# Integrated DC servo motor with holding brake

**Who and why**
- Our customer supplies wheel and lift modules to a large maker of warehouse robots, which reopens prices every year.
- Separate drives and motor cables cost them space and fitting time. They want motor, brake, position sensor and drive in one body.

**Ratings**
- 48 V DC nominal; the drive and brake work from 16 to 60 V
- 750 W: 2.4 N m continuous at 3,000 rpm, 7.2 N m in short bursts
- Holds 2.4 N m with the power off
- Absolute position within one turn, 17 bits, over CANopen
- Shaft load 390 N radial at the middle of the key and 150 N axial; bearings last 20,000 h at 3,000 rpm
- A stop input removes the torque and applies the brake without software

**Fit**
- 80 mm metric servo face: spigot 70 h7 x 3, four M6 bolts on a 90 mm circle
- Shaft 14 h6, reaching 30 mm from the face, key DIN 6885 A 5 x 5 x 25 centred 17 mm from the face, M3 thread in the end
- Body inside the 80 mm square and at most 200 mm behind the face; plugs at most 20 mm beyond its sides
- At most 4 kg
- The customer's wires, fuse and braking resistor connect by pull-off plugs

**Environment**
- Indoors, dry, air up to 40 °C, bolted to a machine's metal frame
- IP30

**Volume and price**
- 6,000 a year
- Price aim 280 euros, with further reductions expected each year; tooling must pay back within two years

**Who makes it**
- We are a motor builder. Our press dies make one piece a stroke and cannot lock sheets together.
- We have no labour for winding motors by hand.

# The design

## What the ratings ask of the shaft and the air gap

At 3,000 rpm, 2.4 N m is 2.4 x 314 = 754 W, so the motor drives the shaft directly.

The 390 N acts 17 mm before the mounting face. With bearing centres at 12.5 and 131.5 mm behind it, the front bearing carries 390 x 148.5 / 119 = 487 N and the rear one 97 N.

The rotor is 45 mm across its wrap and 48 mm long. Torque / (2π r² L) gives a shear of 16 kPa at rated torque and 47 kPa at peak. The first is moderate for a closed motor without a fan, and the second is for bursts only.

## Where brake, sensor and drive go

| Choice | Taken | Rejected, and why |
|---|---|---|
| Drive | Two boards behind the motor | On the side: the boards and their 15 mm spacing alone stand 18 mm outside the 80 mm square |
| Brake | Between the bearings | Behind the rear bearing: its 27 mm would put the sensor magnet about 40 mm from the bearing's centre instead of 13, with the coil next to the sensor |
| Stator | Toothed star in a separate yoke ring | One-piece slotted core: the bobbins could not be pushed on from outside, and we cannot wind by hand |
| Motor body | Extruded tube | Casting: 1° of draft over 107.5 mm costs 1.9 mm a side, where the finished wall is only 1.35 mm in the hollow corners |
| Port openings | Slots open to the rear | Closed windows: the power board could not drop in with its resistor header and USB port soldered on |

From the face rearward come the flange (to 8 mm), tube (115.5), brake housing (144), drive housing (165.3) and finned cover (180).

The body's corners are hollowed for the M6 heads. The wall stands 5.5 mm from each bolt's axis and the head needs 5. A standard washer does not fit there.

## A winding made outside the motor

Twelve bobbins are wound on a machine and pushed onto the star from outside, and the yoke slides over them. Bridges about 0.6 mm thick join the pole shoes. They leak some flux, but keep each star sheet in one piece.

Each coil has ten turns of 1.6 mm wire, and four in series make a phase. I estimate 0.134 N m per ampere, so 2.4 N m takes 18 A, or 18 / 2.01 = 9 A/mm². A phase of 5.4 m has 0.046 ohm, giving 3 x 18² x 0.046 = 45 W cold. Peak torque needs about 56 A.

Eight poles and twelve teeth cog every 15°. Three rotor packs turned 5° from each other cancel most of that.

The tube is shrunk on with 0.09 mm of interference. Aluminium outgrows the steel by about 0.07 mm over 80 K. The 0.02 mm left is less than an H7 bore's tolerance of 0.03 mm, so a tight fit when hot isn't shown. Retaining compound backs it, but the interference must be reworked for the limits of bore and sheets before release.

## Shaft and bearings

The rear 6202 is fixed and takes thrust both ways. The front 6004 slides in its bore under a 75 N wave washer, because body and shaft grow differently.

- **Front:** with a catalogue rating of 9.4 kN, (9.4 / 0.487)³ million turns is about 40,000 h.
- **Rear:** thrust is 150 + 75 = 225 N, and the equivalent load 0.56 x 97 + 1.7 x 225 = 437 N. With 7.7 kN that is about 30,000 h.

The weakest loaded section is the 14 mm end beside its keyway. Counting only an 11 mm circle there, 390 N at 13.5 mm gives 40 MPa of bending and 7.2 N m gives 28 MPa of shear, together about 62 MPa. With a notch factor of 2.5 for the keyway that is 155 MPa, under the roughly 250 MPa that C45 endures in rotating bending.

## A brake that opens at 16 V

A 24 V brake would not open reliably on the lowest supply. This one has a 12 V, 11 W coil with its own converter. Six 38 N springs on two faces at 20 mm radius, with friction 0.35, hold 6 x 38 x 2 x 0.020 x 0.35 = 3.2 N m. We buy it complete, as lining and springs are not our trade.

## Position, current and heat

A magnet in the shaft's end turns 1.2 mm before an angle chip on the control board. A steel disc shields it from the brake. Seventeen bits are steps of 0.0027°.

Three stiff 2.5 mm copper pins carry the phases past the brake into sockets on the power board, at 18 / 4.9 = 3.7 A/mm². They plug in, so nothing is soldered inside the housing. Only the two thin brake leads are flexible, and they end in a keyed plug.

Six 100 V transistors lie against the cover through a silicone pad. Pressed to 1.05 mm at 5 W/mK over 5 x 6 mm, it gives 7 K/W, or about 8 with the package.

The braking resistor switches in at 63 V, above the highest supply. The stop input cuts the gate drivers' supply, the brake converter and the brake switch directly.

## Materials and tools at 6,000 a year

Price decides the housings. If a die costs 25,000 euros, two years' output carries about 2 euros a piece. A quarter of an hour's milling at 60 euros an hour would cost 15.

Mass rules out steel: the aluminium housings weigh about 0.73 kg, and steel would add 1.4 kg and bring the motor to 4.6 kg.

| Pieces | Material | Process and what it asks |
|---|---|---|
| Flange, brake housing, drive housing, cover | Aluminium A380 | Die-cast, fits machined, painted; draft, stock on machined faces |
| Stator tube | Aluminium 6063-T6 | Extruded, sawn, bored, anodised; one constant section |
| Star, yoke and rotor sheets | Electrical steel M400-50A | Stamped singly, bonded with varnish since our dies cannot interlock |
| Bobbins, lead guide | PBT-GF30 V0 | Moulded; drafted openings |
| Coils | Copper | Machine-wound enamelled wire |
| Phase pins | Copper | Bent, silver plated |
| Shaft | Steel C45 | Turned, keyways milled, seal track hardened, journals ground |
| Bearing retainer, shield | Steel DC01 | Stamped, zinc plated |
| Magnet holder | Brass C360 | Turned |
| Boards | FR4 | Etched and placed |
| Gasket, thermal pad | Silicone | Cut from sheet |

Brake, bearings, seal, magnets, keys, circlips, screws and connectors are bought.

## Built from both ends, serviced from the rear

1. Shrink the tube over the wound stator.
2. Lower the brake in its housing over the rotor, then press on the rear bearing with the shaft standing on its output shoulder, so that only the shaft takes the push.
3. Guide this unit into the stator; add wave washer, flange and seal.
4. Fit the drive housing, control board and standoffs, and plug in the brake.
5. Push the power board onto the pins and close the cover.

For service, four screws free the cover. Four more free the power board, which pulls off its pins without a soldering iron.

## Check against the brief

| Target | Verdict |
|---|---|
| 750 W, 2.4 and 7.2 N m, 3,000 rpm | To be tested; estimated 18 and 56 A. |
| 16 to 60 V | To be tested. Top speed falls on a low supply. |
| Hold 2.4 N m | Met by calculation, 3.2 N m; friction to be tested. It will not hold the motor's peak torque, so a lift could raise a load in a burst and drop it when the power fails. The drive should therefore pause just after each pick-up and set the load down again if holding it takes over 18 A, the current for 2.4 N m. That function isn't in the design yet, and a power failure before the pause would still drop the load. The risk stays open: we must ask the customer for the heaviest lift and, if it needs more than 2.4 N m, fit a stronger brake. The pause must be programmed, and shown in a test, before release. |
| 17 bits, CANopen | Resolution met; accuracy depends on calibration, to be tested, as is CANopen with the drive's software |
| Shaft loads, 20,000 h | Loads and fatigue life met by calculation, about 30,000 h at the rear bearing. Grease life must still be worked out at the bearings' running temperature, and a longer-lived grease chosen if it falls short |
| Stop input | To be tested |
| Servo face and shaft | Met in nominal size; spigot and shaft end are made to mid-band and must be gauged |
| Body 80 x 80 x 200 mm, plugs 20 mm | Met in length and plugs: 180 mm long, plugs at most 16.3 mm out. The sides are 80 mm nominal, so their drawings must allow nothing above that, paint included |
| 4 kg | Met by estimate: about 3.2 kg, above my first budget of 2.8 |
| Pull-off plugs | Met for supply, signals and resistor; the fuse sits in the machine's supply line |
| 40 °C air | To be tested; I estimate 135 W of losses and a winding at 110 °C on a machine's frame. On a small bare plate the drive must cut its current back. The winding has no sensor of its own, so the drive works out its heating from the current. |
| IP30 | Met: with the headers in place, the gaps into the body stay under 2.5 mm |
| 280 euros, tooling payback | Not costed; served by castings, extrusion, machine-wound bobbins and a bought brake. Parts and dies must be priced, and the yearly reductions planned, before tools are ordered |

design.py (build123d, millimetres) builds the pieces and their assembly, and ends with product, the parts list, where each made piece names the folder of its shop programs. Its other words: bodies: what moves as one, the first standing still; joins: how the copies of a body hold; joints: a tree, each at 0 in the pose drawn; stops: copies that meet at the end of a range; springs: their two ends; cables: drawn only; order: each copy with the way it comes from, and how far; show: about six seconds of the product at work; stands: false if it is held, hung or bolted down; mounted: what a wall, door or bench holds; in_place: wound, tied or threaded where it sits; carries: the load of its use; yearly: how many are made in a year; spec: the ratings, loads, sizes and flows of such a product; drives: what moves each axis; tools: tool points with their payload; tolerances: datums, sizes and fits that matter, by piece. Part 1 of 3:

FILE: design.py
"""Integrated 48 V servo motor, 80 mm frame, 750 W, with holding brake, absolute encoder and CANopen drive.

Pieces are drawn as seen from the rear: Z runs rearward along the shaft, Y is up, and the two large plugs are at -X.
A station (..._AT) is a distance behind the flange's mounting face.
"""

import math

from build123d import *


# Body
FRAME = 80
LENGTH = 180
LOBE = 25  # half the width of a flat side
SCALLOP_R = 10  # the hollow corners, which take the heads of the M6 mounting bolts
EDGE_R = 1.5
TUBE_AT = 8
BRAKE_HOUSING_AT = 115.5
DRIVE_HOUSING_AT = 144
COVER_AT = 165.3
STOCK = 0.5  # on cast faces that are machined
SIDE_DRAFT = 0.5  # outside of the three rear castings
CORE_DRAFT, ROOM_DRAFT = 2, 1.5  # of short cores and of the deep rooms
PORT_DRAFT = 3  # of the port slots' edges, along which the die's halves shut on each other
CAST_R, FLOOR_R = 1.2, 0.6  # inside corners of castings, upright and at floors
LEAD_IN = 0.5
FIT = 0.03  # play of a spigot, off the male part
PRESS = 0.01  # interference of a bearing or hub on the shaft
M3, M4 = (3, 0.5), (4, 0.7)  # diameter, pitch
M3_CLEAR, M4_CLEAR = 3.4, 4.5
DRILL_POINT = 140
DOWEL_D, DOWEL_L, DOWEL_HOLE = 2, 8, 4.5  # ISO 2338; a hole's depth
DOWEL_PLAY = 0.03  # in the part that is put on

# Flange: the 80 mm metric servo face, spigot 70 h7 x 3 and four holes for M6 on a 90 circle
FLANGE_T, FLANGE_R, FLANGE_DRAFT = 6, 7.5, 1
SPIGOT_D, SPIGOT_H, SPIGOT_BORE = 70, 3, 63.5
SPIGOT_BAND = 0.03  # of h7; the spigot is turned to its middle
MOUNT_PCD, MOUNT_D, MOUNT_CHAMFER = 90, 6.5, 0.4
RECESS_AT = 0.8
BOSS_D = 43
FLANGE_SCREW = (-21.5, 35.5)  # and every quarter turn from there
FLANGE_SCREW_L = 12
NOTCH_W, NOTCH_DEPTH = 9.4, 5
FLANGE_WEB_AT, FLANGE_RIB_AT = 4, 9
FLANGE_RIBS, FLANGE_RIB_T = 8, 2.2
FLANGE_LIP_D = 28  # between seal and bearing
FLANGE_DOWEL = (21.5, 35.5)
PILOT_H, PILOT_WALL = 3, 2.2  # the flange's spigot inside the tube
HUB_WALL = 3  # round a bearing

# Stator tube
TUBE_L = BRAKE_HOUSING_AT - TUBE_AT
TUBE_FRONT_BORE, TUBE_BORE, TUBE_REAR_BORE = 75, 76, 76.3  # the stator drops freely to the taper before its seat
TUBE_TAPER = 4
TUBE_GROOVE, TUBE_GROOVE_ANGLE = (3.4, 39.2), 15  # width and radius of the groove that clocks the stator
TUBE_CHAMFER = 0.3
TUBE_THREAD = 11
TUBE_DOWEL = (16.5, 37.6)

# Bearings (bore, outside, width, inner ring) and seal
FRONT_BEARING = (20, 42, 12, 27)  # 6004
REAR_BEARING = (15, 35, 11, 21.4)  # 6202
FRONT_BEARING_AT, REAR_BEARING_AT = 6.5, 126
WAVE_OD, WAVE_ID, WAVE_T, WAVE_H = 41.6, 35, 0.5, 2  # 4 high when free, 75 N as fitted
SEAL_OD, SEAL_W, SEAL_AT = 32, 5, -2.5
SEAL_GRIP = 0.2  # its rubber coat is so much over the bore
SEAL_GROOVE, SEAL_RIBS = (12.4, 14.9, 1.6), 4  # inner radius, outer radius, depth
BEARING_CLIP, HUB_CLIP = (14.3, 1, 2.2, 3.6), (18, 1.2, 2.5, 3.9)  # DIN 471 15 and 19: groove, thickness, back, lugs
RETAINER_AT = REAR_BEARING_AT + REAR_BEARING[2]
BEARING_NIP = 0.15  # the rear bearing stands so far out of its seat, so that the retainer clamps it

# Stator: 12 teeth, a toothed star inside a yoke ring; 1.65 T in the teeth and 1.6 T in the yoke
TEETH, SHEET, SHEETS = 12, 0.5, 96
STACK = SHEET * SHEETS
STACK_AT = 27
STATOR_BORE, STATOR_OD = 46, TUBE_BORE + 0.09
TOOTH_W, TOOTH_ROOT, TOOTH_END = 5.7, 23.8, 34.9
SHOE_W, BRIDGE_T, BRIDGE_ANGLE = 8, 0.6, 5  # thin bridges join the pole shoes
YOKE_SEAT, YOKE_FLAT, YOKE_PLAY = 34.2, 15.4, 0.04  # the play lies round each tooth's end
YOKE_KEY = (3, 1)  # width and height of the tab that runs in the tube's groove
PUNCH_R = 0.25
BOARD_T = 1.6

# Winding: 10 turns a tooth, 4 coils in series; 0.046 ohm a phase, and 9 A/mm2 and 45 W cold at the rated torque
WIRE_D, WIRE_PITCH, COIL_LAYERS = 1.6, 1.7, (5, 4, 1)  # turns in each layer
CROSSOVERS = (0, 1.2, 1.4, 2.2)  # how far rear bends stand out: in the first layer, into the second, in it, and into the third
BOBBIN_WALL, BOBBIN_CHEEK, BOBBIN_H, BOBBIN_PLAY = 0.9, 0.95, 10.3, 0.1
BOBBIN_R = BOBBIN_WALL / 2  # between barrel and cheeks; the wire's own radius clears it
INNER_CHEEK, OUTER_CHEEK = (12.4, 6.5), (15.2, 8.5)  # width, and reach before the stack
BOBBIN_REAR, TAIL_BEND = 10.5, 6.5  # reach behind the stack, and the length in which the wire's ends rise to their forks
FORK_H, FORK_GRIP = 1.9, 0.05
PEG_W, PEG_L, RAMP_L = 3, 5, 6  # a peg locates the connection board, and a ramp leads the yoke onto the tooth
BARREL_R = (TOOTH_W + BOBBIN_PLAY) / 2 + BOBBIN_WALL
BARREL_L = STACK + SHEET + BOBBIN_PLAY  # between the centres of its round ends; the stack may come out a sheet longer
BOBBIN_AT = STACK_AT + BARREL_L / 2  # the barrel's middle, with its window against the stack's front face
RING_AT = STACK_AT + BARREL_L + BOBBIN_REAR
RING_OD, RING_ID = 75, 46.4  # connection board
COIL_HOLE, PHASE_HOLE = 2, 2.7

POLES, CORE_D, CORE_BORE = 8, 38.6, 21
PACKS, SKEW = 3, 5  # each pack is turned by a third of the cogging's period, which cancels it
PACK_SHEETS, PACK_L = SHEETS // PACKS, STACK / PACKS
CORE_HOLE_D, CORE_HOLE_R = 5, 14.8
CORE_RIB_W, CORE_RIB_H = 1.9, 0.6  # ribs space the magnets
MAGNET_T, MAGNET_ANGLE, WRAP_T = 3, 39, 0.2
MAGNET_PLAY = 0.25  # each end of a magnet stays so far from the next pack's turned ribs

# Shaft: 14 h6 end with a DIN 6885 A keyway
SHAFT_D, SHAFT_OUT, SHOULDER_R = 14, 30, 0.8
SHAFT_BAND = 0.011  # of h6; the end is ground to its middle
SHOULDER_AT = -3.5  # a hub drawn against it runs 1 clear of the seal boss and 0.5 clear of the spigot
KEY = (5, 25, 3)  # width and height, length, depth of the keyway
KEY_AT = -17  # its middle
KEY_GRIP = 0.02  # both keyways are P9
SHAFT_ANGLE = 115  # where the key stands
END_THREAD, END_MOUTH = 8, 0.2
COLLAR_D, KNURL_D, SPACER_D, NECK_D = 24, CORE_BORE + 0.06, 20.8, 18.8
HUB_BORE, HUB_AT, HUB_L = 19, 84.2, 15  # it ends 1.1 before the armature, which comes nearer as the lining wears
HUB_KEY = (6, 14, 3.5)
HUB_KEY_AT = HUB_AT + HUB_L / 2
RELIEF_W, RELIEF_DEPTH = 1.5, 0.2  # beside ground shoulders
SHAFT_END_AT = 140
HOLDER_PIN_D, HOLDER_PIN_L, HOLDER_D, HOLDER_H = 5, 6, 9.5, 4.6
SENSOR_MAGNET_D, SENSOR_MAGNET_H = 6, 2.5

# Brake: 3.2 N m, 12 V, 11 W; six springs of 38 N
BRAKE_AT, BRAKE_D, BRAKE_BORE, BRAKE_BODY_L = 121, 62, 22, 17
BRAKE_COIL = (16.5, 24.5, 13)  # inner radius, outer radius, depth
BRAKE_GAP, ARMATURE_T, DISC_T, PLATE_T = 0.2, 3.5, 4, 2
DISC_D, PLATE_BORE = 48, 35
ARMATURE_RECESS = (28, 1)  # the armature covers the whole inner pole, and is counterbored for the hub's circlip
BRAKE_PCD, BRAKE_SCREW_ANGLE, BRAKE_SCREW_L = 55, 90, 25
SLEEVE_D, SPRINGS, SPRING_D, SPRING_POCKET = 5.5, 6, 4.4, 11
SPLINES, SPLINE_ROOT, SPLINE_TIP = 18, 14.5, 16.3
OUTLET_R, OUTLET_ANGLE, OUTLET_D, OUTLET_L = 26.5, 30, 4.4, 6  # the sleeve of the coil's leads

# Brake housing
BRAKE_HOUSING_L = DRIVE_HOUSING_AT - BRAKE_HOUSING_AT
HOUSING_WALL, WEB_T, BRAKE_RECESS = 2.5, 3, 0.8
HOUSING_PILOT_H, HOUSING_PILOT_WALL = 9, 3  # the lathe grips it to bore the bearing seat
REAR_LIP_D = 30
HOUSING_SCREW, HOUSING_SCREW_L = (35.5, 21), 30  # mirrored to all four corners
HOUSING_SEAT_AT = 137
HEAD_ROOM = 4.5  # round the pan heads in the corner notches
COVER_SCREW, COVER_SCREW_L, COVER_THREAD = (21, 35.5), 40, 11
BOSS_R, SMALL_BOSS_R, DOWEL_BOSS_R = 4.1, 3.6, 2.5
POST, POST_THREAD = (20, 26.5), 7  # the posts that carry the boards
POST_PILOT = 73  # their outsides centre the drive housing
BRAKE_BOSS_H = 9.5
REAR_DOWELS = [(37.5, -13), (-1, 37.5)]
COVER_STOP = tuple(-v for v in REAR_DOWELS[0])  # a cover turned half round stands on the first dowel with this boss
RETAINER_PCD, RETAINER_SCREW_L, RETAINER_THREAD = 44, 8, 7
RETAINER_D, RETAINER_T = 54, 2
SHIELD_T, SHIELD_BORE = 0.8, 17

# Three stiff pins carry the phases from the connection board, past the brake, into sockets on the power board
PHASE_D, PHASE_PITCH = 2.5, 5.6
PHASE_PAD_Y, PHASE_Y = -29.6, -33.3  # they are cranked from the first to the second
CRANK_FROM, CRANK_L = 0.7, 6.8  # from the back of the connection board
PHASE_SOCKET_D, PHASE_SOCKET_L, PHASE_SOCKET_HOLE = 4.4, 8, 3.7
PHASE_GRIP = 0.05  # by which a pin spreads its socket's contact spring
GUIDE_WALL, GUIDE_TOP, GUIDE_FOOT, GUIDE_END_AT = 1, 1.7, 2.5, 154  # its top is measured from the pins' axes
GUIDE_PLAY, WINDOW_PLAY = 0.03, 0.5  # round the pins, and round the guide in the brake housing's web

# Drive housing and boards
DRIVE_HOUSING_L = COVER_AT - DRIVE_HOUSING_AT
DRIVE_WALL, DRIVE_FLOOR, PILOT_DEPTH = 1.8, 2, 2.5
CONTROL_AT, STANDOFF_L, STANDOFF_AF = 147, 15, 5.5
CONTROL_BACK = CONTROL_AT + BOARD_T
POWER_AT = CONTROL_BACK + STANDOFF_L
BOARD_INSET, BOARD_HOLE = 2.7, 3.2
LEAD_NOTCH = (34.5, 13, 6)  # for the brake's leads: x, y, width
LINK, LINK_PITCH, LINK_PAIRS, LINK_SOCKET_H = (0, 21), 2, 15, 4.5  # board to board
BRAKE_SOCKET, BRAKE_PITCH, BRAKE_SOCKET_H = (25.5, 13), 2, 6
BRIDGE_PITCH, HIGH_SIDE_Y, LOW_SIDE_Y = 9.5, -19, -10.5
MOSFET = (5, 6, 0.7)  # with a bare metal top, 0.9 K/W from the chip
SENSOR = (5, 4.4, 1.2)  # TSSOP-16
GASKET_T, GASKET_W, GASKET_GAP = 0.5, 3.1, 0.4  # squeezed by a fifth
COVER_LAND = 3.2  # round each screw the cover stands on metal
BOARD_PLAY = 0.5  # plugs between the boards stop short of their sockets' floors

# Ports
SIGNAL_Y, POWER_Y = 11.7, -11.6  # signal plug above the middle, power plug below
SIGNAL_W, POWER_W = 23.4, 22.9  # plug and header alike
SIGNAL_PITCH, SIGNAL_PAIRS = 2.54, 9
SIGNAL_AT, SIGNAL_H, SIGNAL_OUT, BUTTON_OUT = 158, 12.4, 12, 13.6  # its middle, its length, its face and its buttons
SIGNAL_HEADER_H, SIGNAL_TAIL = 14.4, 15.5
POWER_PITCH = 7.62
POWER_OUT, POWER_FRONT_AT, POWER_BACK_AT = 16, 146, 161
LATCH_W, LATCH_H, LATCH_T = 8.6, 7.6, 2
POWER_POST_D, POWER_POST_L, POWER_POST_OUT = 4.4, 6.3, 5.6
POWER_HEADER_H, POWER_TAILS = 12.6, (17.5, 21)
HEADER_BACK = 2.6  # the side headers stay inside the wall
RESISTOR_X, RESISTOR_PITCH, RESISTOR_OUT = 10.2, 5.08, 10
RESISTOR_FRONT_AT, RESISTOR_BACK_AT = 147.5, 162.5
RESISTOR_HEADER, RESISTOR_TAIL = (12.2, 8.5, 12), 10.3  # width, height, depth
USB_X, USB = -10, (8.94, 3.26, 9)  # USB Type-C receptacle with a long shell
USB_SUNK = 0.1  # so that a cable's plug goes right home
USB_LEGS, USB_LEG_PITCH = (4.45, 8.63), 8.64
SWITCHES, SWITCH_PITCH, SWITCH_BANK = 5, 2.54, (14.3, 7.5, 10)
SWITCH_TAILS = (4.2, 11.82)
PORT_PLAY = 0.4
SIDE_ROOM, SIDE_ROOM_DEPTH, SIDE_ROOM_DRAFT = SIGNAL_Y + SIGNAL_W / 2 + 0.2, 12, 1  # half the width of the room of the side headers
SIDE_BEVEL = 0.3  # on that room's two outer edges, at the sill; it widens rearward with the ports' draft
SIDE_FLARE = 1.5  # how far the die's tongue reaches out there
PLUG_GRIP = 0.06  # by which a plug is wider than its seat
PIN_HOLE, BLADE_HOLE, LINK_HOLE = 1, 1.6, 0.8

# Rear cover
COVER_L = LENGTH - COVER_AT
FIN_PITCH, FIN_GAP, FIN_H, GROOVES = 4.8, 2.8, 7, 10
BLIND_GROOVES = (52, 27, 27)  # lengths of the three beyond them, above and below
COVER_PLATE_T = 2.6
COVER_SEAT_AT = 175.3
PAD, PAD_Y, PAD_T, PAD_SQUEEZE = (28, 18), -14.75, 1.5, 0.45  # 5 W/mK, squeezed by three tenths: 8 K/W from each chip to the cover
PAD_SEAT_AT = POWER_AT + BOARD_T + MOSFET[2] + PAD_T - PAD_SQUEEZE
LAMPS, LIGHT_GUIDE_D = [(30, 2.5 * FIN_PITCH), (30, 3.5 * FIN_PITCH)], 2

UP = (Align.CENTER, Align.CENTER, Align.MIN)
DOWN = (Align.CENTER, Align.CENTER, Align.MAX)


# ---------------------------------------------------------------- shared sketches and features


def polar(radius, angle):
    return radius * math.cos(math.radians(angle)), radius * math.sin(math.radians(angle))


def turned(point, angle):
    """A corner (x, y) or (x, y, radius), turned about the shaft."""
    c, s = polar(1, angle)
    return (point[0] * c - point[1] * s, point[0] * s + point[1] * c, *point[2:])


def around(points, count):
    return [turned(p, 360 * k / count) for k in range(count) for p in points]


def corners(point):
    return [(sx * point[0], sy * point[1]) for sx, sy in ((1, 1), (-1, 1), (-1, -1), (1, -1))]


def lean(depth, angle=CORE_DRAFT):
    return depth * math.tan(math.radians(angle))


def at(z):
    return Plane.XY.offset(z)


def outline(points, plane=Plane.XY):
    """A face through corners (u, v), each rounded if it has a radius as its third number."""
    with BuildSketch(plane) as sketch:
        Polygon(*[p[:2] for p in points], align=None)
        for radius in {p[2] for p in points if len(p) > 2}:
            spots = [Vector(p[:2]) for p in points if p[2:] == (radius,)]
            fillet([v for v in sketch.vertices() if any((Vector(v) - s).length < 1e-4 for s in spots)], radius)
    return sketch.sketch


def half_section(points):
    """The (radius, z) face of a round piece."""
    return outline(points, Plane.XZ)


def drafted(section, height, angle, end_r=0):
    """A section drawn out along Z, its far end rounded; with a positive angle it narrows on the way."""
    solids = []
    for face in section.faces():
        start, prism = Plane(face.center(), z_dir=(0, 0, height)), Solid.extrude(face, (0, 0, height))
        prism = prism.draft(prism.faces().filter_by(Plane.XY, reverse=True), start, angle)
        solids.append(prism.fillet(end_r, prism.faces().sort_by(Axis(start.origin, start.z_dir))[-1].edges()) if end_r else prism)
    return Compound(solids)


def kinks(sketch):
    """The vertices of a sketch at which its outline has a corner."""
    ends = [(edge @ t, edge % t) for edge in sketch.edges() for t in (0, 1)]
    ways = lambda v: [way for place, way in ends if (place - Vector(v)).length < 1e-4]
    return [v for v in sketch.vertices() if ways(v)[0].cross(ways(v)[1]).length > 0.02]


def frame_corners(inset=0):
    """The body's section: a square with four scalloped corners."""
    side, lobe = FRAME / 2 - inset, LOBE - inset
    edge = min(max(EDGE_R - inset, CAST_R), side - LOBE - SCALLOP_R - 0.1)
    return around([(side, lobe, edge), (lobe, lobe, SCALLOP_R + inset), (lobe, side, edge)], 4)


def rounded(width, height, radius, z=0):
    with BuildSketch(at(z)) as sketch:
        RectangleRounded(width, height, radius)
    return sketch.sketch


def corner_cuts(screw, room, z):
    """The four open corners that leave room round the heads of mirrored screws."""
    size = FRAME / 4
    with BuildSketch(at(z)) as sketch:
        with Locations(corners((screw[0] - room + size / 2, screw[1] - room + size / 2))):
            RectangleRounded(size, size, room)
    return sketch.sketch


def drive_room(inset, z=0, bosses=REAR_DOWELS):
    """The inside of drive housing and cover, past the bosses of screws and dowels."""
    grow = inset - DRIVE_WALL
    with BuildSketch(at(z)) as sketch:
        add(outline(frame_corners(inset)))
        add(corner_cuts(COVER_SCREW, BOSS_R + grow, 0), mode=Mode.SUBTRACT)
        with Locations(bosses):
            Circle(DOWEL_BOSS_R + grow, mode=Mode.SUBTRACT)
        fillet(kinks(sketch.sketch_local), CAST_R)
    return sketch.sketch


def blind_depth(thread, depth):
    """How deep a tapped hole is drilled at full diameter."""
    return depth + 3 * thread[1]


def drilled(d, depth, thread=None, mouth=0.2):
    """A blind hole from z = 0 down, with its drill point; if it is tapped, depth is the thread's."""
    core, deep = (d - thread[1], blind_depth(thread, depth)) if thread else (d, depth)
    point = core / 2 / math.tan(math.radians(DRILL_POINT / 2))
    below = [(core / 2, -depth), (core / 2, -deep)] if thread else []
    with BuildPart() as hole:
        revolve(half_section([(0, 0), (d / 2 + mouth, 0), (d / 2, -mouth), (d / 2, -depth), *below, (0, -deep - point)]), Axis.Z)
    return hole.part


def facing(z, points, way=1):
    """Places on the face at z that looks rearward (1) or forward (-1)."""
    return [Location((x, y, z), (0 if way > 0 else 180, 0, 0)) for x, y in points]


def radial(angle, radius, z, along=0):
    """A place on the side: its Z points outward, its Y rearward."""
    return Rot(0, 0, angle) * Location(Plane((radius, along, z), x_dir=(0, 1, 0), z_dir=(1, 0, 0)))


def block(x, y, z):
    """A box between pairs of limits; one number is a width about the middle."""
    spans = [sorted(s) if isinstance(s, tuple) else (-s / 2, s / 2) for s in (x, y, z)]
    return Solid.make_box(*(b - a for a, b in spans), Plane(tuple(a for a, b in spans)))


def row(count, pitch):
    return [(k - (count - 1) / 2) * pitch for k in range(count)]


def crank(start, end, heading):
    """Two equal arcs that set a wire aside and leave its heading as it was."""
    with BuildLine() as arcs:
        first = TangentArc(start, (Vector(start) + Vector(end)) / 2, tangent=heading)
        TangentArc(first @ 1, end, tangent=first % 1)
    return arcs.line


FLANGE_SCREWS = around([FLANGE_SCREW], 4)
MOUNT_HOLES = around([polar(MOUNT_PCD / 2, 45)], 4)
BRAKE_SCREWS = around([polar(BRAKE_PCD / 2, BRAKE_SCREW_ANGLE)], 3)
BRAKE_SLEEVES = around([polar(BRAKE_PCD / 2, BRAKE_SCREW_ANGLE + 60)], 3)
BRAKE_SPRINGS = around([(BRAKE_PCD / 2, 0)], SPRINGS)
RETAINER_SCREWS = around([(RETAINER_PCD / 2, 0)], 3)
OUTLET = polar(OUTLET_R, OUTLET_ANGLE)


# ---------------------------------------------------------------- housings

WAVE_AT = FRONT_BEARING_AT - WAVE_H
FLANGE_HUB_END = COLLAR_AT = FRONT_BEARING_AT + FRONT_BEARING[2]


def flange_casting():
    seal, bore, pilot = SEAL_OD / 2 - STOCK, FRONT_BEARING[1] / 2 - STOCK, TUBE_FRONT_BORE / 2
    hub, lip, ring, end = FRONT_BEARING[1] / 2 + HUB_WALL, FLANGE_LIP_D / 2 - STOCK, pilot - PILOT_WALL, TUBE_AT + PILOT_H
    with BuildPart() as flange:
        add(drafted(rounded(FRAME, FRAME, FLANGE_R, FLANGE_T), -FLANGE_T - STOCK, FLANGE_DRAFT))
        add(drafted(outline(frame_corners(), at(FLANGE_T)), TUBE_AT - FLANGE_T + STOCK, FLANGE_DRAFT))
        Cylinder(pilot - 1, FRAME, mode=Mode.SUBTRACT)
        revolve(half_section([
            (seal, SEAL_AT), (BOSS_D / 2 - 0.2, SEAL_AT, 0.8), (BOSS_D / 2 + 0.2, RECESS_AT, CAST_R),  # seal boss
            (SPIGOT_BORE / 2 - 0.3, RECESS_AT, CAST_R), (SPIGOT_BORE / 2, -SPIGOT_H, 0.5),
            (SPIGOT_D / 2 + STOCK - 0.1, -SPIGOT_H), (SPIGOT_D / 2 + STOCK, -STOCK), (pilot + STOCK, -STOCK),
            (pilot + STOCK, TUBE_AT + STOCK), (pilot + STOCK - 0.1, end), (ring, end), (ring - 0.15, FLANGE_RIB_AT, FLOOR_R),
            (hub + 0.2, FLANGE_RIB_AT, FLOOR_R), (hub - 0.3, FLANGE_HUB_END), (bore + 0.25, FLANGE_HUB_END),  # bearing hub
            (bore - 0.3, WAVE_AT + STOCK, 0.8), (lip + 0.2, WAVE_AT + STOCK), (lip, SEAL_AT + SEAL_W - STOCK),
            (seal - 0.3, SEAL_AT + SEAL_W - STOCK, 0.8)]), Axis.Z)
        with BuildSketch(at(FLANGE_RIB_AT), mode=Mode.PRIVATE) as pockets:  # they leave ribs from hub to rim
            Circle(ring - 0.9)
            Circle(hub + 0.9, mode=Mode.SUBTRACT)
            with PolarLocations((hub + ring) / 2, FLANGE_RIBS):
                Rectangle(ring - hub, FLANGE_RIB_T, mode=Mode.SUBTRACT)
            fillet(kinks(pockets.sketch_local), 2)
        add(drafted(pockets.sketch, FLANGE_WEB_AT - FLANGE_RIB_AT, 2 * CORE_DRAFT, 1), mode=Mode.SUBTRACT)
        with BuildSketch(at(NOTCH_DEPTH), mode=Mode.PRIVATE) as notch:  # for a screw's head, open to the edge
            with Locations((FLANGE_SCREW[0], FLANGE_SCREW[1] + NOTCH_W / 2)):
                SlotCenterToCenter(NOTCH_W, NOTCH_W - 0.4, rotation=90)
        with PolarLocations(0, 4):
            add(drafted(notch.sketch, -NOTCH_DEPTH - 1, -CORE_DRAFT), mode=Mode.SUBTRACT)
    return flange.part


def spigot_profile(d, face, way, height=PILOT_H):
    """A turned spigot and the face behind it, from the spigot's end outward."""
    end = face + way * height
    return [(d / 2 - LEAD_IN, end), (d / 2, end - way * LEAD_IN), (d / 2, face), (FRAME * 0.7, face)]


SPIGOT_TURNED = SPIGOT_D - SPIGOT_BAND / 2
FLANGE_FRONT = spigot_profile(SPIGOT_TURNED, 0, -1, SPIGOT_H)
FLANGE_BACK = spigot_profile(TUBE_FRONT_BORE - FIT, TUBE_AT, 1)
FLANGE_SEAL_BORE = [(SEAL_OD / 2 + 0.3, SEAL_AT), (SEAL_OD / 2, SEAL_AT + 0.8), (SEAL_OD / 2, SEAL_AT + SEAL_W), (FLANGE_LIP_D / 2, SEAL_AT + SEAL_W)]
FLANGE_BEARING_BORE = [(FRONT_BEARING[1] / 2 + LEAD_IN, FLANGE_HUB_END), (FRONT_BEARING[1] / 2, FLANGE_HUB_END - LEAD_IN),
                       (FRONT_BEARING[1] / 2, WAVE_AT), (FLANGE_LIP_D / 2, WAVE_AT)]


def outside(profile):
    """All that a turned spigot profile takes away."""
    return half_section([*profile, (profile[-1][0], profile[0][1])])


def inside(profile):
    """All that a bored profile takes away."""
    return half_section([*profile, (0, profile[-1][1]), (0, profile[0][1])])


def make_flange():
    with BuildPart() as flange:
        add(flange_casting())
        for cut in (outside(FLANGE_FRONT), outside(FLANGE_BACK), inside(FLANGE_SEAL_BORE + FLANGE_BEARING_BORE[::-1])):
            revolve(cut, Axis.Z, mode=Mode.SUBTRACT)
        with Locations(facing(0, MOUNT_HOLES, -1)):
            CounterSinkHole(MOUNT_D / 2, MOUNT_D / 2 + MOUNT_CHAMFER, TUBE_AT, 90)
        with Locations(facing(NOTCH_DEPTH, FLANGE_SCREWS, -1)):
            Hole(M4_CLEAR / 2, TUBE_AT - NOTCH_DEPTH)
        with Locations(facing(TUBE_AT, [FLANGE_DOWEL])):
            add(drilled(DOWEL_D + DOWEL_PLAY, DOWEL_HOLE), mode=Mode.SUBTRACT)
    return flange.part


SEAT_FROM, SEAT_TO = STACK_AT - TUBE_AT, STACK_AT + STACK + 1 - TUBE_AT
TUBE_PROFILE = [(TUBE_REAR_BORE / 2 + LEAD_IN, TUBE_L), (TUBE_REAR_BORE / 2, TUBE_L - LEAD_IN), (TUBE_REAR_BORE / 2, SEAT_TO + TUBE_TAPER), (TUBE_BORE / 2, SEAT_TO),
                (TUBE_BORE / 2, SEAT_FROM), (TUBE_FRONT_BORE / 2, SEAT_FROM), (TUBE_FRONT_BORE / 2, LEAD_IN), (TUBE_FRONT_BORE / 2 + LEAD_IN, 0)]


def tube_groove():
    width, radius = TUBE_GROOVE
    with BuildSketch() as groove:
        with PolarLocations(radius - width / 2, 1, TUBE_GROOVE_ANGLE):
            RectangleRounded(width, width, 0.3)
    return groove.sketch


def make_stator_tube():
    with BuildPart() as tube:
        extrude(outline(frame_corners()), TUBE_L, dir=(0, 0, 1))
        chamfer(tube.edges().group_by(Axis.Z)[0] + tube.edges().group_by(Axis.Z)[-1], TUBE_CHAMFER)
        revolve(inside(TUBE_PROFILE), Axis.Z, mode=Mode.SUBTRACT)
        extrude(tube_groove(), TUBE_L, mode=Mode.SUBTRACT)
        with Locations(facing(0, FLANGE_SCREWS, -1) + facing(TUBE_L, corners(HOUSING_SCREW))):
            add(drilled(M4[0], TUBE_THREAD, M4), mode=Mode.SUBTRACT)
        with Locations(facing(0, [FLANGE_DOWEL], -1) + facing(TUBE_L, [TUBE_DOWEL])):
            add(drilled(DOWEL_D, DOWEL_HOLE), mode=Mode.SUBTRACT)
    return tube.part


# Heights in the brake housing, from its front joint face
BRAKE_SEAT = BRAKE_AT - BRAKE_HOUSING_AT
WEB_BACK = BRAKE_SEAT + WEB_T
BEARING_SEAT = REAR_BEARING_AT - BRAKE_HOUSING_AT
HUB_END = RETAINER_AT - BEARING_NIP - BRAKE_HOUSING_AT
SCREW_SEAT = HOUSING_SEAT_AT - BRAKE_HOUSING_AT
POST_END = CONTROL_AT - BRAKE_HOUSING_AT
COVER_THREAD_END, POST_THREAD_END = BRAKE_HOUSING_L - COVER_THREAD, POST_END - POST_THREAD


GUIDE_R = PHASE_D / 2 + GUIDE_PLAY + GUIDE_WALL  # the outside of a pin's trough


def phase_window(z):
    """The way of the lead guide through the web and past the control board."""
    return Pos(0, PHASE_Y + 0.5) * rounded(2 * (PHASE_PITCH + GUIDE_R + WINDOW_PLAY), 2 * (GUIDE_R + WINDOW_PLAY) + 1, GUIDE_R, z)


def brake_housing_casting():
    top, pilot, front = BRAKE_HOUSING_L + STOCK, TUBE_REAR_BORE / 2, BRAKE_SEAT - BRAKE_RECESS
    hub, bore, lip = REAR_BEARING[1] / 2 + HUB_WALL, REAR_BEARING[1] / 2 - STOCK, REAR_LIP_D / 2 - STOCK
    ring = pilot - HOUSING_PILOT_WALL
    with BuildPart() as housing:
        add(drafted(outline(frame_corners(), at(-STOCK)), top + STOCK, SIDE_DRAFT))
        revolve(half_section([(0, -HOUSING_PILOT_H), (pilot + STOCK - 0.2, -HOUSING_PILOT_H), (pilot + STOCK, -STOCK), (0, -STOCK)]), Axis.Z)
        revolve(inside([(ring, -HOUSING_PILOT_H), (ring - lean(front + HOUSING_PILOT_H), front, FLOOR_R)]), Axis.Z, mode=Mode.SUBTRACT)  # room for the brake
        with BuildSketch(at(top), mode=Mode.PRIVATE) as room:  # room for bearing and encoder
            add(outline(frame_corners(HOUSING_WALL)))
            add(corner_cuts(HOUSING_SCREW, HEAD_ROOM + DRIVE_WALL, 0), mode=Mode.SUBTRACT)
            add(corner_cuts(POST, BOSS_R, 0), mode=Mode.SUBTRACT)
            with Locations(Pos(REAR_DOWELS[0]) * Pos(DOWEL_BOSS_R, -DOWEL_BOSS_R)):
                RectangleRounded(4 * DOWEL_BOSS_R, 4 * DOWEL_BOSS_R, 1, mode=Mode.SUBTRACT)
            fillet(kinks(room.sketch_local), CAST_R)
        add(drafted(room.sketch, WEB_BACK - top, ROOM_DRAFT, FLOOR_R), mode=Mode.SUBTRACT)
        boss = lambda r, z0, z1: Cone(r + lean(z1 - z0), r, z1 - z0, align=UP)
        with Locations((0, 0, WEB_BACK)):
            boss(hub, WEB_BACK, HUB_END + STOCK)
            with Locations(RETAINER_SCREWS):
                boss(SMALL_BOSS_R, WEB_BACK, HUB_END + STOCK)
            with Locations(BRAKE_SCREWS):
                boss(SMALL_BOSS_R - 0.4, WEB_BACK, BRAKE_SEAT + BRAKE_BOSS_H)
        fillet([e for web in housing.faces().filter_by_position(Axis.Z, WEB_BACK - 0.01, WEB_BACK + 0.01) for wire in web.inner_wires() for e in wire.edges()], FLOOR_R)
        with Locations([(x, y, top) for x, y in corners(POST)]):
            boss(BOSS_R - 0.3, top, POST_END + STOCK)
        revolve(inside([(bore + 0.2, HUB_END + STOCK), (bore - 0.25, BEARING_SEAT + STOCK), (lip + 0.2, BEARING_SEAT + STOCK), (lip - 0.2, front)]), Axis.Z, mode=Mode.SUBTRACT)
        add(drafted(corner_cuts(HOUSING_SCREW, HEAD_ROOM - 0.2, SCREW_SEAT), top - SCREW_SEAT, -CORE_DRAFT), mode=Mode.SUBTRACT)
        with Locations([(x, y, -STOCK) for x, y in corners(HOUSING_SCREW)]):  # cored screw holes
            Cone(M4_CLEAR / 2 - 0.1, M4_CLEAR / 2 + 0.3, SCREW_SEAT + STOCK, align=UP, mode=Mode.SUBTRACT)
        with Locations([(x, y, -STOCK) for x, y in corners(COVER_SCREW)]):  # the bosses are cored up to their threads
            Cone(2.5, 2.05, COVER_THREAD_END + STOCK, align=UP, mode=Mode.SUBTRACT)
        with Locations([(x, y, top) for x, y in corners(COVER_SCREW)]):
            Cone(1.25, 1.55, top - COVER_THREAD_END, align=DOWN, mode=Mode.SUBTRACT)
        with Locations([(x, y, -HOUSING_PILOT_H) for x, y in corners(POST)]):
            Cone(2.9, 2.05, POST_THREAD_END + HOUSING_PILOT_H, align=UP, mode=Mode.SUBTRACT)
        add(drafted(phase_window(WEB_BACK), -WEB_BACK - HOUSING_PILOT_H, -ROOM_DRAFT), mode=Mode.SUBTRACT)
    return housing.part


HOUSING_FRONT = spigot_profile(TUBE_REAR_BORE - FIT, 0, -1, HOUSING_PILOT_H)
HOUSING_BACK = spigot_profile(POST_PILOT - FIT, BRAKE_HOUSING_L, 1, POST_END - BRAKE_HOUSING_L)
HOUSING_BRAKE_SEAT = [(BRAKE_D / 2 + 0.35, BRAKE_SEAT - BRAKE_RECESS), (BRAKE_D / 2 + 0.05, BRAKE_SEAT - BRAKE_RECESS + 0.3), (BRAKE_D / 2 + 0.05, BRAKE_SEAT), (REAR_LIP_D / 2, BRAKE_SEAT)]
HOUSING_BEARING_BORE = [(REAR_BEARING[1] / 2 + LEAD_IN, HUB_END), (REAR_BEARING[1] / 2, HUB_END - LEAD_IN), (REAR_BEARING[1] / 2, BEARING_SEAT), (REAR_LIP_D / 2, BEARING_SEAT)]
HUB_FACE_R = RETAINER_PCD / 2 + SMALL_BOSS_R + 0.6


def make_brake_housing():
    with BuildPart() as housing:
        add(brake_housing_casting())
        for cut in (outside(HOUSING_FRONT), outside(HOUSING_BACK), inside([*HOUSING_BRAKE_SEAT, *HOUSING_BEARING_BORE[::-1], (HUB_FACE_R, HUB_END), (HUB_FACE_R, HUB_END + 1)])):
            revolve(cut, Axis.Z, mode=Mode.SUBTRACT)
        split(bisect_by=at(POST_END), keep=Keep.BOTTOM)
        for z, points, way, hole in (
            (HUB_END, RETAINER_SCREWS, 1, drilled(M3[0], RETAINER_THREAD, M3)),
            (BRAKE_HOUSING_L, REAR_DOWELS[:1], 1, drilled(DOWEL_D, DOWEL_HOLE)),
            (0, [TUBE_DOWEL], -1, drilled(DOWEL_D + DOWEL_PLAY, DOWEL_HOLE)),
        ):
            with Locations(facing(z, points, way)):
                add(hole, mode=Mode.SUBTRACT)
        for z, points, way, d, depth in (
            (BRAKE_HOUSING_L, corners(COVER_SCREW), 1, M4[0], COVER_THREAD),
            (POST_END, corners(POST), 1, M3[0], POST_THREAD),
            (BRAKE_SEAT, BRAKE_SCREWS, -1, M3[0], BRAKE_BOSS_H),
            (BRAKE_SEAT, [OUTLET], -1, M4_CLEAR, WEB_T),
        ):
            with Locations(facing(z, points, way)):
                CounterSinkHole(d / 2, d / 2 + 0.2, depth, 90)
    return housing.part


# Slots for the ports, open to the rear so that the boards drop in: (side, middle, width, height below the power board)
SLOTS = [(90, -RESISTOR_X, *RESISTOR_HEADER[:2]), (90, -USB_X, *USB[:2]), (0, 0, *SWITCH_BANK[:2])]


SILL = POWER_AT - DRIVE_HOUSING_AT - POWER_HEADER_H - PORT_PLAY  # of the side plugs' opening


def port_tongues():
    """The tongues of the die's core that reach out through the wall: one for each slot, and a flared one for the side plugs."""
    top = DRIVE_HOUSING_L + STOCK
    with BuildPart() as tongues:
        for side, middle, width, height in SLOTS:
            floor = POWER_AT - DRIVE_HOUSING_AT - height - PORT_PLAY
            with Locations(Rot(0, 0, side) * Pos(FRAME / 2, middle)):
                add(drafted(rounded(3 * DRIVE_WALL, width + 2 * PORT_PLAY, 0.1, floor), top - floor, -PORT_DRAFT))
        flare = [(way * SIDE_FLARE - FRAME / 2, SIDE_ROOM + SIDE_BEVEL - way * SIDE_FLARE) for way in (1, -1)]
        add(drafted(outline(mirrored(flare), at(SILL)), top - SILL, -PORT_DRAFT))
    return tongues.part


def drive_housing_casting():
    top = DRIVE_HOUSING_L + STOCK
    with BuildPart() as housing:
        add(drafted(outline(frame_corners(), at(top)), -top - STOCK, SIDE_DRAFT))
        add(drafted(drive_room(DRIVE_WALL, top), DRIVE_FLOOR - top, ROOM_DRAFT, FLOOR_R), mode=Mode.SUBTRACT)
        revolve(inside([(POST_PILOT / 2 - 0.45, DRIVE_FLOOR), (POST_PILOT / 2 - 0.25, -STOCK)]), Axis.Z, mode=Mode.SUBTRACT)
        with Locations([(x, y, -STOCK) for x, y in corners(COVER_SCREW)]):  # cored screw holes
            Cone(M4_CLEAR / 2 - 0.1, M4_CLEAR / 2 + 0.3, top + STOCK, align=UP, mode=Mode.SUBTRACT)
        add(port_tongues(), mode=Mode.SUBTRACT)
        floor = CONTROL_BACK - DRIVE_HOUSING_AT - PORT_PLAY
        with BuildPart(mode=Mode.SUBTRACT):  # the room of the two side headers, open to the outside above a sill
            with Locations((-FRAME / 2, 0)):
                add(drafted(rounded(2 * SIDE_ROOM_DEPTH, 2 * SIDE_ROOM, 0.1, floor), top - floor, -SIDE_ROOM_DRAFT))
            add(block((-FRAME, HEADER_BACK - PORT_PLAY - FRAME / 2), FRAME, (0, SILL)), mode=Mode.SUBTRACT)
    return housing.part


def make_drive_housing():
    with BuildPart() as housing:
        add(drive_housing_casting())
        split(bisect_by=at(0), keep=Keep.TOP)
        split(bisect_by=at(DRIVE_HOUSING_L), keep=Keep.BOTTOM)
        revolve(inside([(POST_PILOT / 2 + LEAD_IN, 0), (POST_PILOT / 2, LEAD_IN), (POST_PILOT / 2, PILOT_DEPTH)]), Axis.Z, mode=Mode.SUBTRACT)
        with Locations(facing(0, REAR_DOWELS[:1], -1)):
            add(drilled(DOWEL_D + DOWEL_PLAY, DOWEL_HOLE), mode=Mode.SUBTRACT)
        with Locations(facing(DRIVE_HOUSING_L, REAR_DOWELS)):
            add(drilled(DOWEL_D, DOWEL_HOLE), mode=Mode.SUBTRACT)
    return housing.part


# Heights in the rear cover, from its lands
COVER_INSIDE = COVER_L - FIN_H - COVER_PLATE_T
COVER_SEAT = COVER_SEAT_AT - COVER_AT
PAD_SEAT = PAD_SEAT_AT - COVER_AT
PLATEAU = (PAD[0] + 2, PAD[1] + 2)


def fin_groove(length):
    return drafted(rounded(length, FIN_GAP, FIN_GAP / 2 - 0.1, COVER_L), -FIN_H, CORE_DRAFT, 0.8)


def rear_cover_casting():
    with BuildPart() as cover:
        add(drafted(outline(frame_corners(), at(-STOCK)), COVER_L + STOCK, SIDE_DRAFT))
        with GridLocations(0, FIN_PITCH, 1, GROOVES):
            add(fin_groove(FRAME + 2 * FIN_GAP), mode=Mode.SUBTRACT)
        for k, length in enumerate(BLIND_GROOVES):
            with GridLocations(0, (GROOVES + 1 + 2 * k) * FIN_PITCH, 1, 2):
                add(fin_groove(length), mode=Mode.SUBTRACT)
        add(drafted(corner_cuts(COVER_SCREW, HEAD_ROOM - 0.2, COVER_SEAT), COVER_L - COVER_SEAT, -CORE_DRAFT), mode=Mode.SUBTRACT)
        add(drafted(drive_room(DRIVE_WALL, -STOCK, [*REAR_DOWELS, COVER_STOP]), COVER_INSIDE + STOCK, CORE_DRAFT, FLOOR_R), mode=Mode.SUBTRACT)
        with Locations((0, PAD_Y)):  # plateau over the transistors
            add(drafted(rounded(*PLATEAU, 2, COVER_INSIDE), PAD_SEAT - STOCK - COVER_INSIDE, 10))
        fillet(cover.faces().filter_by_position(Axis.Z, COVER_INSIDE - 0.01, COVER_INSIDE + 0.01)[0].inner_wires().edges(), FLOOR_R)
        with Locations([(x, y, -STOCK) for x, y in corners(COVER_SCREW)]):
            Cone(M4_CLEAR / 2 + 0.3, M4_CLEAR / 2 - 0.05, COVER_SEAT + STOCK, align=UP, mode=Mode.SUBTRACT)
    return cover.part


def make_rear_cover():
    with BuildPart() as cover:
        add(rear_cover_casting())
        split(bisect_by=at(0), keep=Keep.TOP)
        with BuildSketch():  # the gasket's face lies back from the four lands
            Rectangle(FRAME + 2, FRAME + 2)
            add(corner_cuts(COVER_SCREW, COVER_LAND, 0), mode=Mode.SUBTRACT)
        extrude(amount=GASKET_GAP, mode=Mode.SUBTRACT)
        add(Pos(0, PAD_Y) * block(*PLATEAU, (0, PAD_SEAT)), mode=Mode.SUBTRACT)
        with Locations(facing(GASKET_GAP, REAR_DOWELS, -1)):
            add(drilled(DOWEL_D + DOWEL_PLAY, DOWEL_HOLE), mode=Mode.SUBTRACT)
        with Locations(facing(COVER_INSIDE, LAMPS, -1)):
            CounterSinkHole(LIGHT_GUIDE_D / 2, LIGHT_GUIDE_D / 2 + 0.2, COVER_PLATE_T + 1, 90)
    return cover.part


# ---------------------------------------------------------------- rotor


FRONT_JOURNAL, REAR_JOURNAL, END_JOURNAL = FRONT_BEARING[0] + PRESS, REAR_BEARING[0] + PRESS, SHAFT_D - SHAFT_BAND / 2


def shaft_profile(grind=0):
    """(radius, station) from the front end to the rear; grind is what the lathe leaves on the three ground journals."""
    end, front, rear, hub, lead = END_JOURNAL / 2, FRONT_JOURNAL / 2, REAR_JOURNAL / 2, HUB_BORE / 2 + PRESS, LEAD_IN + grind
    return [
        (end - LEAD_IN, -SHAFT_OUT), (end + grind, lead - SHAFT_OUT), (end + grind, SHOULDER_AT, SHOULDER_R - grind),
        (front - LEAD_IN, SHOULDER_AT), (front + grind, SHOULDER_AT + 2 * lead), (front + grind, COLLAR_AT),  # lead-in for the seal
        (COLLAR_D / 2 - 0.3, COLLAR_AT), (COLLAR_D / 2, COLLAR_AT + 0.3), (COLLAR_D / 2, STACK_AT),
        (KNURL_D / 2, STACK_AT), (KNURL_D / 2, STACK_AT + STACK), (SPACER_D / 2, STACK_AT + STACK + 1), (SPACER_D / 2, HUB_AT),
        (hub, HUB_AT), (hub, HUB_AT + HUB_L + 3), (NECK_D / 2, HUB_AT + HUB_L + 4), (NECK_D / 2, REAR_BEARING_AT),
        (rear + grind, REAR_BEARING_AT), (rear + grind, SHAFT_END_AT - lead), (rear - LEAD_IN, SHAFT_END_AT)]


# Grooves as (diameter, from, width): two grinding reliefs and those of the circlips
SHAFT_GROOVES = [(FRONT_BEARING[0] - 2 * RELIEF_DEPTH, COLLAR_AT - RELIEF_W, RELIEF_W),
                 (REAR_BEARING[0] - 2 * RELIEF_DEPTH, REAR_BEARING_AT, RELIEF_W),
                 (BEARING_CLIP[0], RETAINER_AT, BEARING_CLIP[1] + 0.1), (HUB_CLIP[0], HUB_AT + HUB_L, HUB_CLIP[1] + 0.1)]
KEY_SEAT, HUB_KEY_SEAT = SHAFT_D / 2 - KEY[2], HUB_BORE / 2 - HUB_KEY[2]
HOLDER_HOLE, CENTRE_MOUTH = HOLDER_PIN_L + 1.5, 0.6


def make_shaft():
    with BuildPart() as shaft:
        revolve(inside(shaft_profile()), Axis.Z)
        for d, start, width in SHAFT_GROOVES:
            revolve(half_section([(d / 2, start), (COLLAR_D, start), (COLLAR_D, start + width), (d / 2, start + width)]), Axis.Z, mode=Mode.SUBTRACT)
        with BuildSketch(Plane(radial(0, KEY_SEAT, KEY_AT - KEY[0] / 2))):  # keyway, open at the end
            SlotOverall(KEY[1] + KEY[0], KEY[0] - KEY_GRIP, rotation=90)
        extrude(amount=KEY[0], mode=Mode.SUBTRACT)
        with BuildSketch(Plane(radial(0, HUB_KEY_SEAT, HUB_KEY_AT))):  # keyway of the brake hub
            SlotOverall(HUB_KEY[1], HUB_KEY[0] - KEY_GRIP, rotation=90)
        extrude(amount=HUB_KEY[0], mode=Mode.SUBTRACT)
        with Locations(facing(-SHAFT_OUT, [(0, 0)], -1)):
            add(drilled(M3[0], END_THREAD, M3, END_MOUTH), mode=Mode.SUBTRACT)
        with Locations(facing(SHAFT_END_AT, [(0, 0)])):  # seat of the magnet holder; its mouth is the rear centre
            add(drilled(HOLDER_PIN_D, HOLDER_HOLE, mouth=CENTRE_MOUTH), mode=Mode.SUBTRACT)
    return shaft.part


def make_key(width, length):
    with BuildPart() as key:
        with BuildSketch():
            SlotOverall(length, width)
        extrude(amount=width)
        chamfer(key.edges().group_by(Axis.Z)[0] + key.edges().group_by(Axis.Z)[-1], 0.3)
    return key.part


CORE_HOLES = around([(CORE_HOLE_R, 0)], POLES)


def make_rotor_lamination():
    with BuildPart() as lamination:
        with BuildSketch():
            Circle(CORE_D / 2)
            with PolarLocations(CORE_D / 2, POLES, 180 / POLES):
                RectangleRounded(2 * CORE_RIB_H, CORE_RIB_W, PUNCH_R)
            Circle(CORE_BORE / 2, mode=Mode.SUBTRACT)
            with Locations(CORE_HOLES):
                Circle(CORE_HOLE_D / 2, mode=Mode.SUBTRACT)
        extrude(amount=SHEET)
    return lamination.part


def make_rotor_magnet():
    with BuildPart() as magnet:
        with BuildSketch(Plane.XZ):
            with Locations((CORE_D / 2, MAGNET_PLAY)):
                Rectangle(MAGNET_T, PACK_L - 2 * MAGNET_PLAY, align=Align.MIN)
        revolve(axis=Axis.Z, revolution_arc=MAGNET_ANGLE)
    return magnet.part


def make_ring(bore, d, height):
    with BuildPart() as ring:
        Cylinder(d / 2, height, align=UP)
        Hole(bore / 2)
    return ring.part


HOLDER_PIN_R, HOLDER_POCKET_R = (HOLDER_PIN_D - FIT) / 2, (SENSOR_MAGNET_D + 0.1) / 2

HOLDER_OUTSIDE = [(HOLDER_PIN_R - LEAD_IN, -HOLDER_PIN_L), (HOLDER_PIN_R, -HOLDER_PIN_L + LEAD_IN), (HOLDER_PIN_R, 0), (HOLDER_D / 2, 0),
                  (HOLDER_D / 2, HOLDER_H - 0.3), (HOLDER_D / 2 - 0.3, HOLDER_H)]


def make_magnet_holder():
    with BuildPart() as holder:
        revolve(inside(HOLDER_OUTSIDE), Axis.Z)
        with Locations((0, 0, HOLDER_H)):
            Cylinder(HOLDER_POCKET_R, SENSOR_MAGNET_H, align=DOWN, mode=Mode.SUBTRACT)
        chamfer(holder.edges().group_by(Axis.Z)[-1].sort_by(SortBy.RADIUS)[0], 0.3)
    return holder.part


# ---------------------------------------------------------------- stator


def mirrored(half):
    """One tooth's corners from those on one side of it."""
    return [(p[0], -p[1], *p[2:]) for p in half[::-1]] + half


STAR = around(mirrored([(TOOTH_END, TOOTH_W / 2, PUNCH_R), (TOOTH_ROOT, TOOTH_W / 2, PUNCH_R), (TOOTH_ROOT, SHOE_W / 2),
                        polar(STATOR_BORE / 2 + BRIDGE_T, 180 / TEETH - BRIDGE_ANGLE / 2)]), TEETH)
YOKE = around(mirrored([(TOOTH_END + YOKE_PLAY, TOOTH_W / 2 + YOKE_PLAY, PUNCH_R), (YOKE_SEAT, TOOTH_W / 2 + YOKE_PLAY, PUNCH_R), (YOKE_SEAT, YOKE_FLAT / 2)]), TEETH)


def make_star_lamination():
    with BuildPart() as lamination:
        extrude(outline(STAR), SHEET, dir=(0, 0, 1))
        Hole(STATOR_BORE / 2)
    return lamination.part


def make_yoke_lamination():
    with BuildPart() as lamination:
        with BuildSketch():
            Circle(STATOR_OD / 2)
            with PolarLocations(STATOR_OD / 2, 1, TUBE_GROOVE_ANGLE):
                RectangleRounded(2 * YOKE_KEY[1], YOKE_KEY[0], PUNCH_R)
        extrude(amount=SHEET)
        extrude(outline(YOKE), SHEET, dir=(0, 0, 1), mode=Mode.SUBTRACT)
    return lamination.part


# A bobbin's Z points along its tooth, and its Y rearward from the barrel's middle
BARREL_END = BARREL_L / 2
BOBBIN_END = BARREL_END + BOBBIN_REAR
FORK_X, FORK_Z = BARREL_R + WIRE_D / 2, BOBBIN_H + WIRE_D / 2  # where the wire's two ends lie


def symmetric(half):
    """A whole outline from its corners on the side of +X."""
    return half + [(-p[0], *p[1:]) for p in half[::-1]]


def bobbin_barrel():
    with BuildPart() as barrel:
        with BuildSketch():
            SlotCenterToCenter(BARREL_L, 2 * BARREL_R, rotation=90)
        extrude(amount=BOBBIN_H)
    return barrel.part


def bobbin_cores():
    """The tooth's window, and a hollow in each round end up to the outer cheek."""
    with BuildSketch(at(BOBBIN_H - BOBBIN_CHEEK)) as hollows:
        SlotCenterToCenter(BARREL_L, TOOTH_W - 0.2, rotation=90)
        Rectangle(2 * BARREL_R, BARREL_L + 2 * BOBBIN_WALL + 0.2, mode=Mode.SUBTRACT)
        fillet(hollows.vertices(), 0.4)
    with BuildSketch(at(BOBBIN_H)) as window:
        Rectangle(TOOTH_W + BOBBIN_PLAY, BARREL_L)
    return [drafted(hollows.sketch, BOBBIN_CHEEK - BOBBIN_H, -0.55), drafted(window.sketch, -BOBBIN_H, -0.55)]


def make_bobbin():
    (inner, inner_reach), (outer, outer_reach) = INNER_CHEEK, OUTER_CHEEK
    fork_at, prongs = BARREL_END + TAIL_BEND, WIRE_D - FORK_GRIP + BOBBIN_WALL
    tongue, fork_side, thin = BARREL_R - 0.2, FORK_X + (prongs + BOBBIN_WALL) / 2 + 0.2, BOBBIN_CHEEK - lean(outer / 2, 0.55)
    with BuildPart() as bobbin:
        extrude(outline(symmetric([(inner / 2, -BARREL_END - inner_reach, 2), (inner / 2, BOBBIN_END, 1), (PEG_W / 2, BOBBIN_END),
                                   (PEG_W / 2, BOBBIN_END + BOARD_T + 1), (PEG_W / 4, BOBBIN_END + PEG_L)])), BOBBIN_H / 2, dir=(0, 0, 1))
        extrude(outline(symmetric([(outer / 2, -BARREL_END - outer_reach, 2), (outer / 2, BARREL_END - 0.6, 1), (tongue, BARREL_END - 0.2),  # notched for the wire's ends
                                   (tongue, fork_at - 0.3), (fork_side, fork_at), (fork_side, BOBBIN_END)]), at(BOBBIN_H)), BOBBIN_H / 2, dir=(0, 0, -1))
        room = [(0, BOBBIN_CHEEK), (outer / 2, thin), (outer / 2, BOBBIN_H - thin), (0, BOBBIN_H - BOBBIN_CHEEK), (-outer / 2, BOBBIN_H - thin), (-outer / 2, thin)]
        with BuildPart(mode=Mode.SUBTRACT) as winding:
            extrude(outline(room, Plane.XZ), BARREL_L, both=True)  # the cheeks thin toward their edges
            add(bobbin_barrel(), mode=Mode.SUBTRACT)
            fillet([edge for edge in winding.edges(Select.NEW) if edge.bounding_box().size.Z < BOBBIN_WALL], BOBBIN_R)
        add(bobbin_barrel())
        add(bobbin_cores(), mode=Mode.SUBTRACT)
        chamfer(bobbin.faces().sort_by(Axis.Z)[0].inner_wires().sort_by(SortBy.LENGTH)[-1].edges(), 0.25)
        with BuildSketch(at(BOBBIN_H), mode=Mode.PRIVATE) as forks:
            with Locations([(x, (fork_at + BOBBIN_END) / 2) for x in (-FORK_X, FORK_X)]):
                with GridLocations(prongs, 0, 2, 1):
                    RectangleRounded(BOBBIN_WALL, BOBBIN_END - fork_at - 0.6, 0.2)
        add(drafted(forks.sketch, FORK_H, 1))
        with BuildPart():  # the ramp rises to the tooth's height and widens to its width
            top = TOOTH_END - TOOTH_ROOT
            extrude(outline(symmetric([(TOOTH_W / 4, -BARREL_END - RAMP_L), (TOOTH_W / 2, -BARREL_END)]), at(BOBBIN_H)), top - BOBBIN_H, dir=(0, 0, 1))
            extrude(outline([(-BARREL_END - RAMP_L, BOBBIN_H), (-BARREL_END, top), (-BARREL_END, BOBBIN_H)], Plane.YZ), TOOTH_W, both=True, mode=Mode.INTERSECT)
    return bobbin.part


# The turns as (layer, x, z): inward from the outer cheek, back in the hollows of that layer, and one more in the slot's wide end
LAYER_STEP, TOP_TURN = polar(WIRE_PITCH, 30)[0], (BOBBIN_H + (COIL_LAYERS[0] - 1) * WIRE_PITCH) / 2
COIL_TURNS = [(layer, FORK_X + layer * LAYER_STEP, TOP_TURN - WIRE_PITCH * (count - 0.5 - k if layer % 2 else k)) for layer, count in enumerate(COIL_LAYERS) for k in range(count)]
COIL_TAIL = BOBBIN_END + BOARD_T + 1


def coil_path():
    """From the fork at +X down onto the barrel, round the turns, and up into the fork at -X."""
    rear_ends = [BARREL_END, *[BARREL_END + CROSSOVERS[a[0] + b[0]] for a, b in zip(COIL_TURNS, COIL_TURNS[1:])], BARREL_END]
    forks = [(x, BARREL_END + TAIL_BEND, FORK_Z) for x in (FORK_X, -FORK_X)]
    with BuildLine() as wire:
        Line((FORK_X, COIL_TAIL, FORK_Z), forks[0])
        add(crank(forks[0], (FORK_X, BARREL_END, TOP_TURN), (0, -1, 0)))
        for k, (_, x, z) in enumerate(COIL_TURNS):
            out = Line((x, rear_ends[k], z), (x, -BARREL_END, z))
            back = Line((-x, -BARREL_END, z), (-x, rear_ends[k + 1], z))
            TangentArc(out @ 1, back @ 0, tangent=out % 1)
            for _, next_x, next_z in COIL_TURNS[k + 1:k + 2]:
                TangentArc(back @ 1, (next_x, rear_ends[k + 1], next_z), tangent=back % 1)
        add(crank(back @ 1, forks[1], (0, 1, 0)))
        Line(forks[1], (-FORK_X, COIL_TAIL, FORK_Z))
    return wire.wire()


def make_coil():
    with BuildPart() as coil:
        with BuildSketch(Plane((FORK_X, COIL_TAIL, FORK_Z), z_dir=(0, -1, 0))):
            Circle(WIRE_D / 2)
        sweep(path=coil_path())
    return coil.part


COIL_PADS = [[turned((TOOTH_ROOT + FORK_Z, x), 360 * k / TEETH) for x in (FORK_X, -FORK_X)] for k in range(TEETH)]
PHASE_PADS = [(x, PHASE_PAD_Y) for x in row(3, PHASE_PITCH)]


def make_board(shape, holes):
    with BuildPart() as board:
        extrude(shape, BOARD_T, dir=(0, 0, 1))
        with BuildSketch():
            for d, points in holes:
                with Locations(points):
                    Circle(d / 2)
        extrude(amount=BOARD_T, mode=Mode.SUBTRACT)
    return board.part


def connection_outline():
    with BuildSketch() as sketch:
        Circle(RING_OD / 2)
        Circle(RING_ID / 2, mode=Mode.SUBTRACT)
        with PolarLocations(TOOTH_ROOT, TEETH):  # notches for the bobbins' pegs
            RectangleRounded(2 * (BOBBIN_CHEEK + 0.5), PEG_W + BOBBIN_PLAY, 0.5, mode=Mode.SUBTRACT)
    return sketch.sketch


def make_connection_board():
    return make_board(connection_outline(), [(COIL_HOLE, sum(COIL_PADS, [])), (PHASE_HOLE, PHASE_PADS)])


# ---------------------------------------------------------------- bearings, seal and plates


def ball_track(bore, d, width, play=0):
    """The ring that the balls sweep."""
    with BuildPart() as track:
        with Locations((0, 0, width / 2)):
            Torus((bore + d) / 4, 0.15 * (d - bore) + play)
    return track.part


def make_inner_ring(bore, d, width, ring):
    with BuildPart() as inner:
        add(make_ring(bore, ring, width))
        chamfer(inner.edges().filter_by(GeomType.CIRCLE).group_by(SortBy.RADIUS)[0], 0.5)
        add(ball_track(bore, d, width, 0.01), mode=Mode.SUBTRACT)
    return inner.part


def make_outer_ring(bore, d, width, ring):
    """The outer ring with balls, cage and both seals."""
    seal = d / 2 - (d - bore) / 8
    side = [(ring / 2 + 0.05, 0.4), (seal, 0.4), (seal, 0), (d / 2 - 0.5, 0), (d / 2, 0.5)]
    with BuildPart() as outer:
        revolve(half_section(side + [(r, width - z) for r, z in side[::-1]]), Axis.Z)
        add(ball_track(bore, d, width))
    return outer.part


def make_wave_washer():
    wave = (WAVE_H - WAVE_T) / 2
    rim = lambda d: Edge.make_spline([(*polar(d / 2, a), wave + polar(wave, 3 * a)[0]) for a in range(0, 360, 10)], periodic=True)
    with BuildPart() as washer:
        extrude(Face.make_surface_from_curves(rim(WAVE_ID), rim(WAVE_OD)), WAVE_T, dir=(0, 0, 1))
    return washer.part
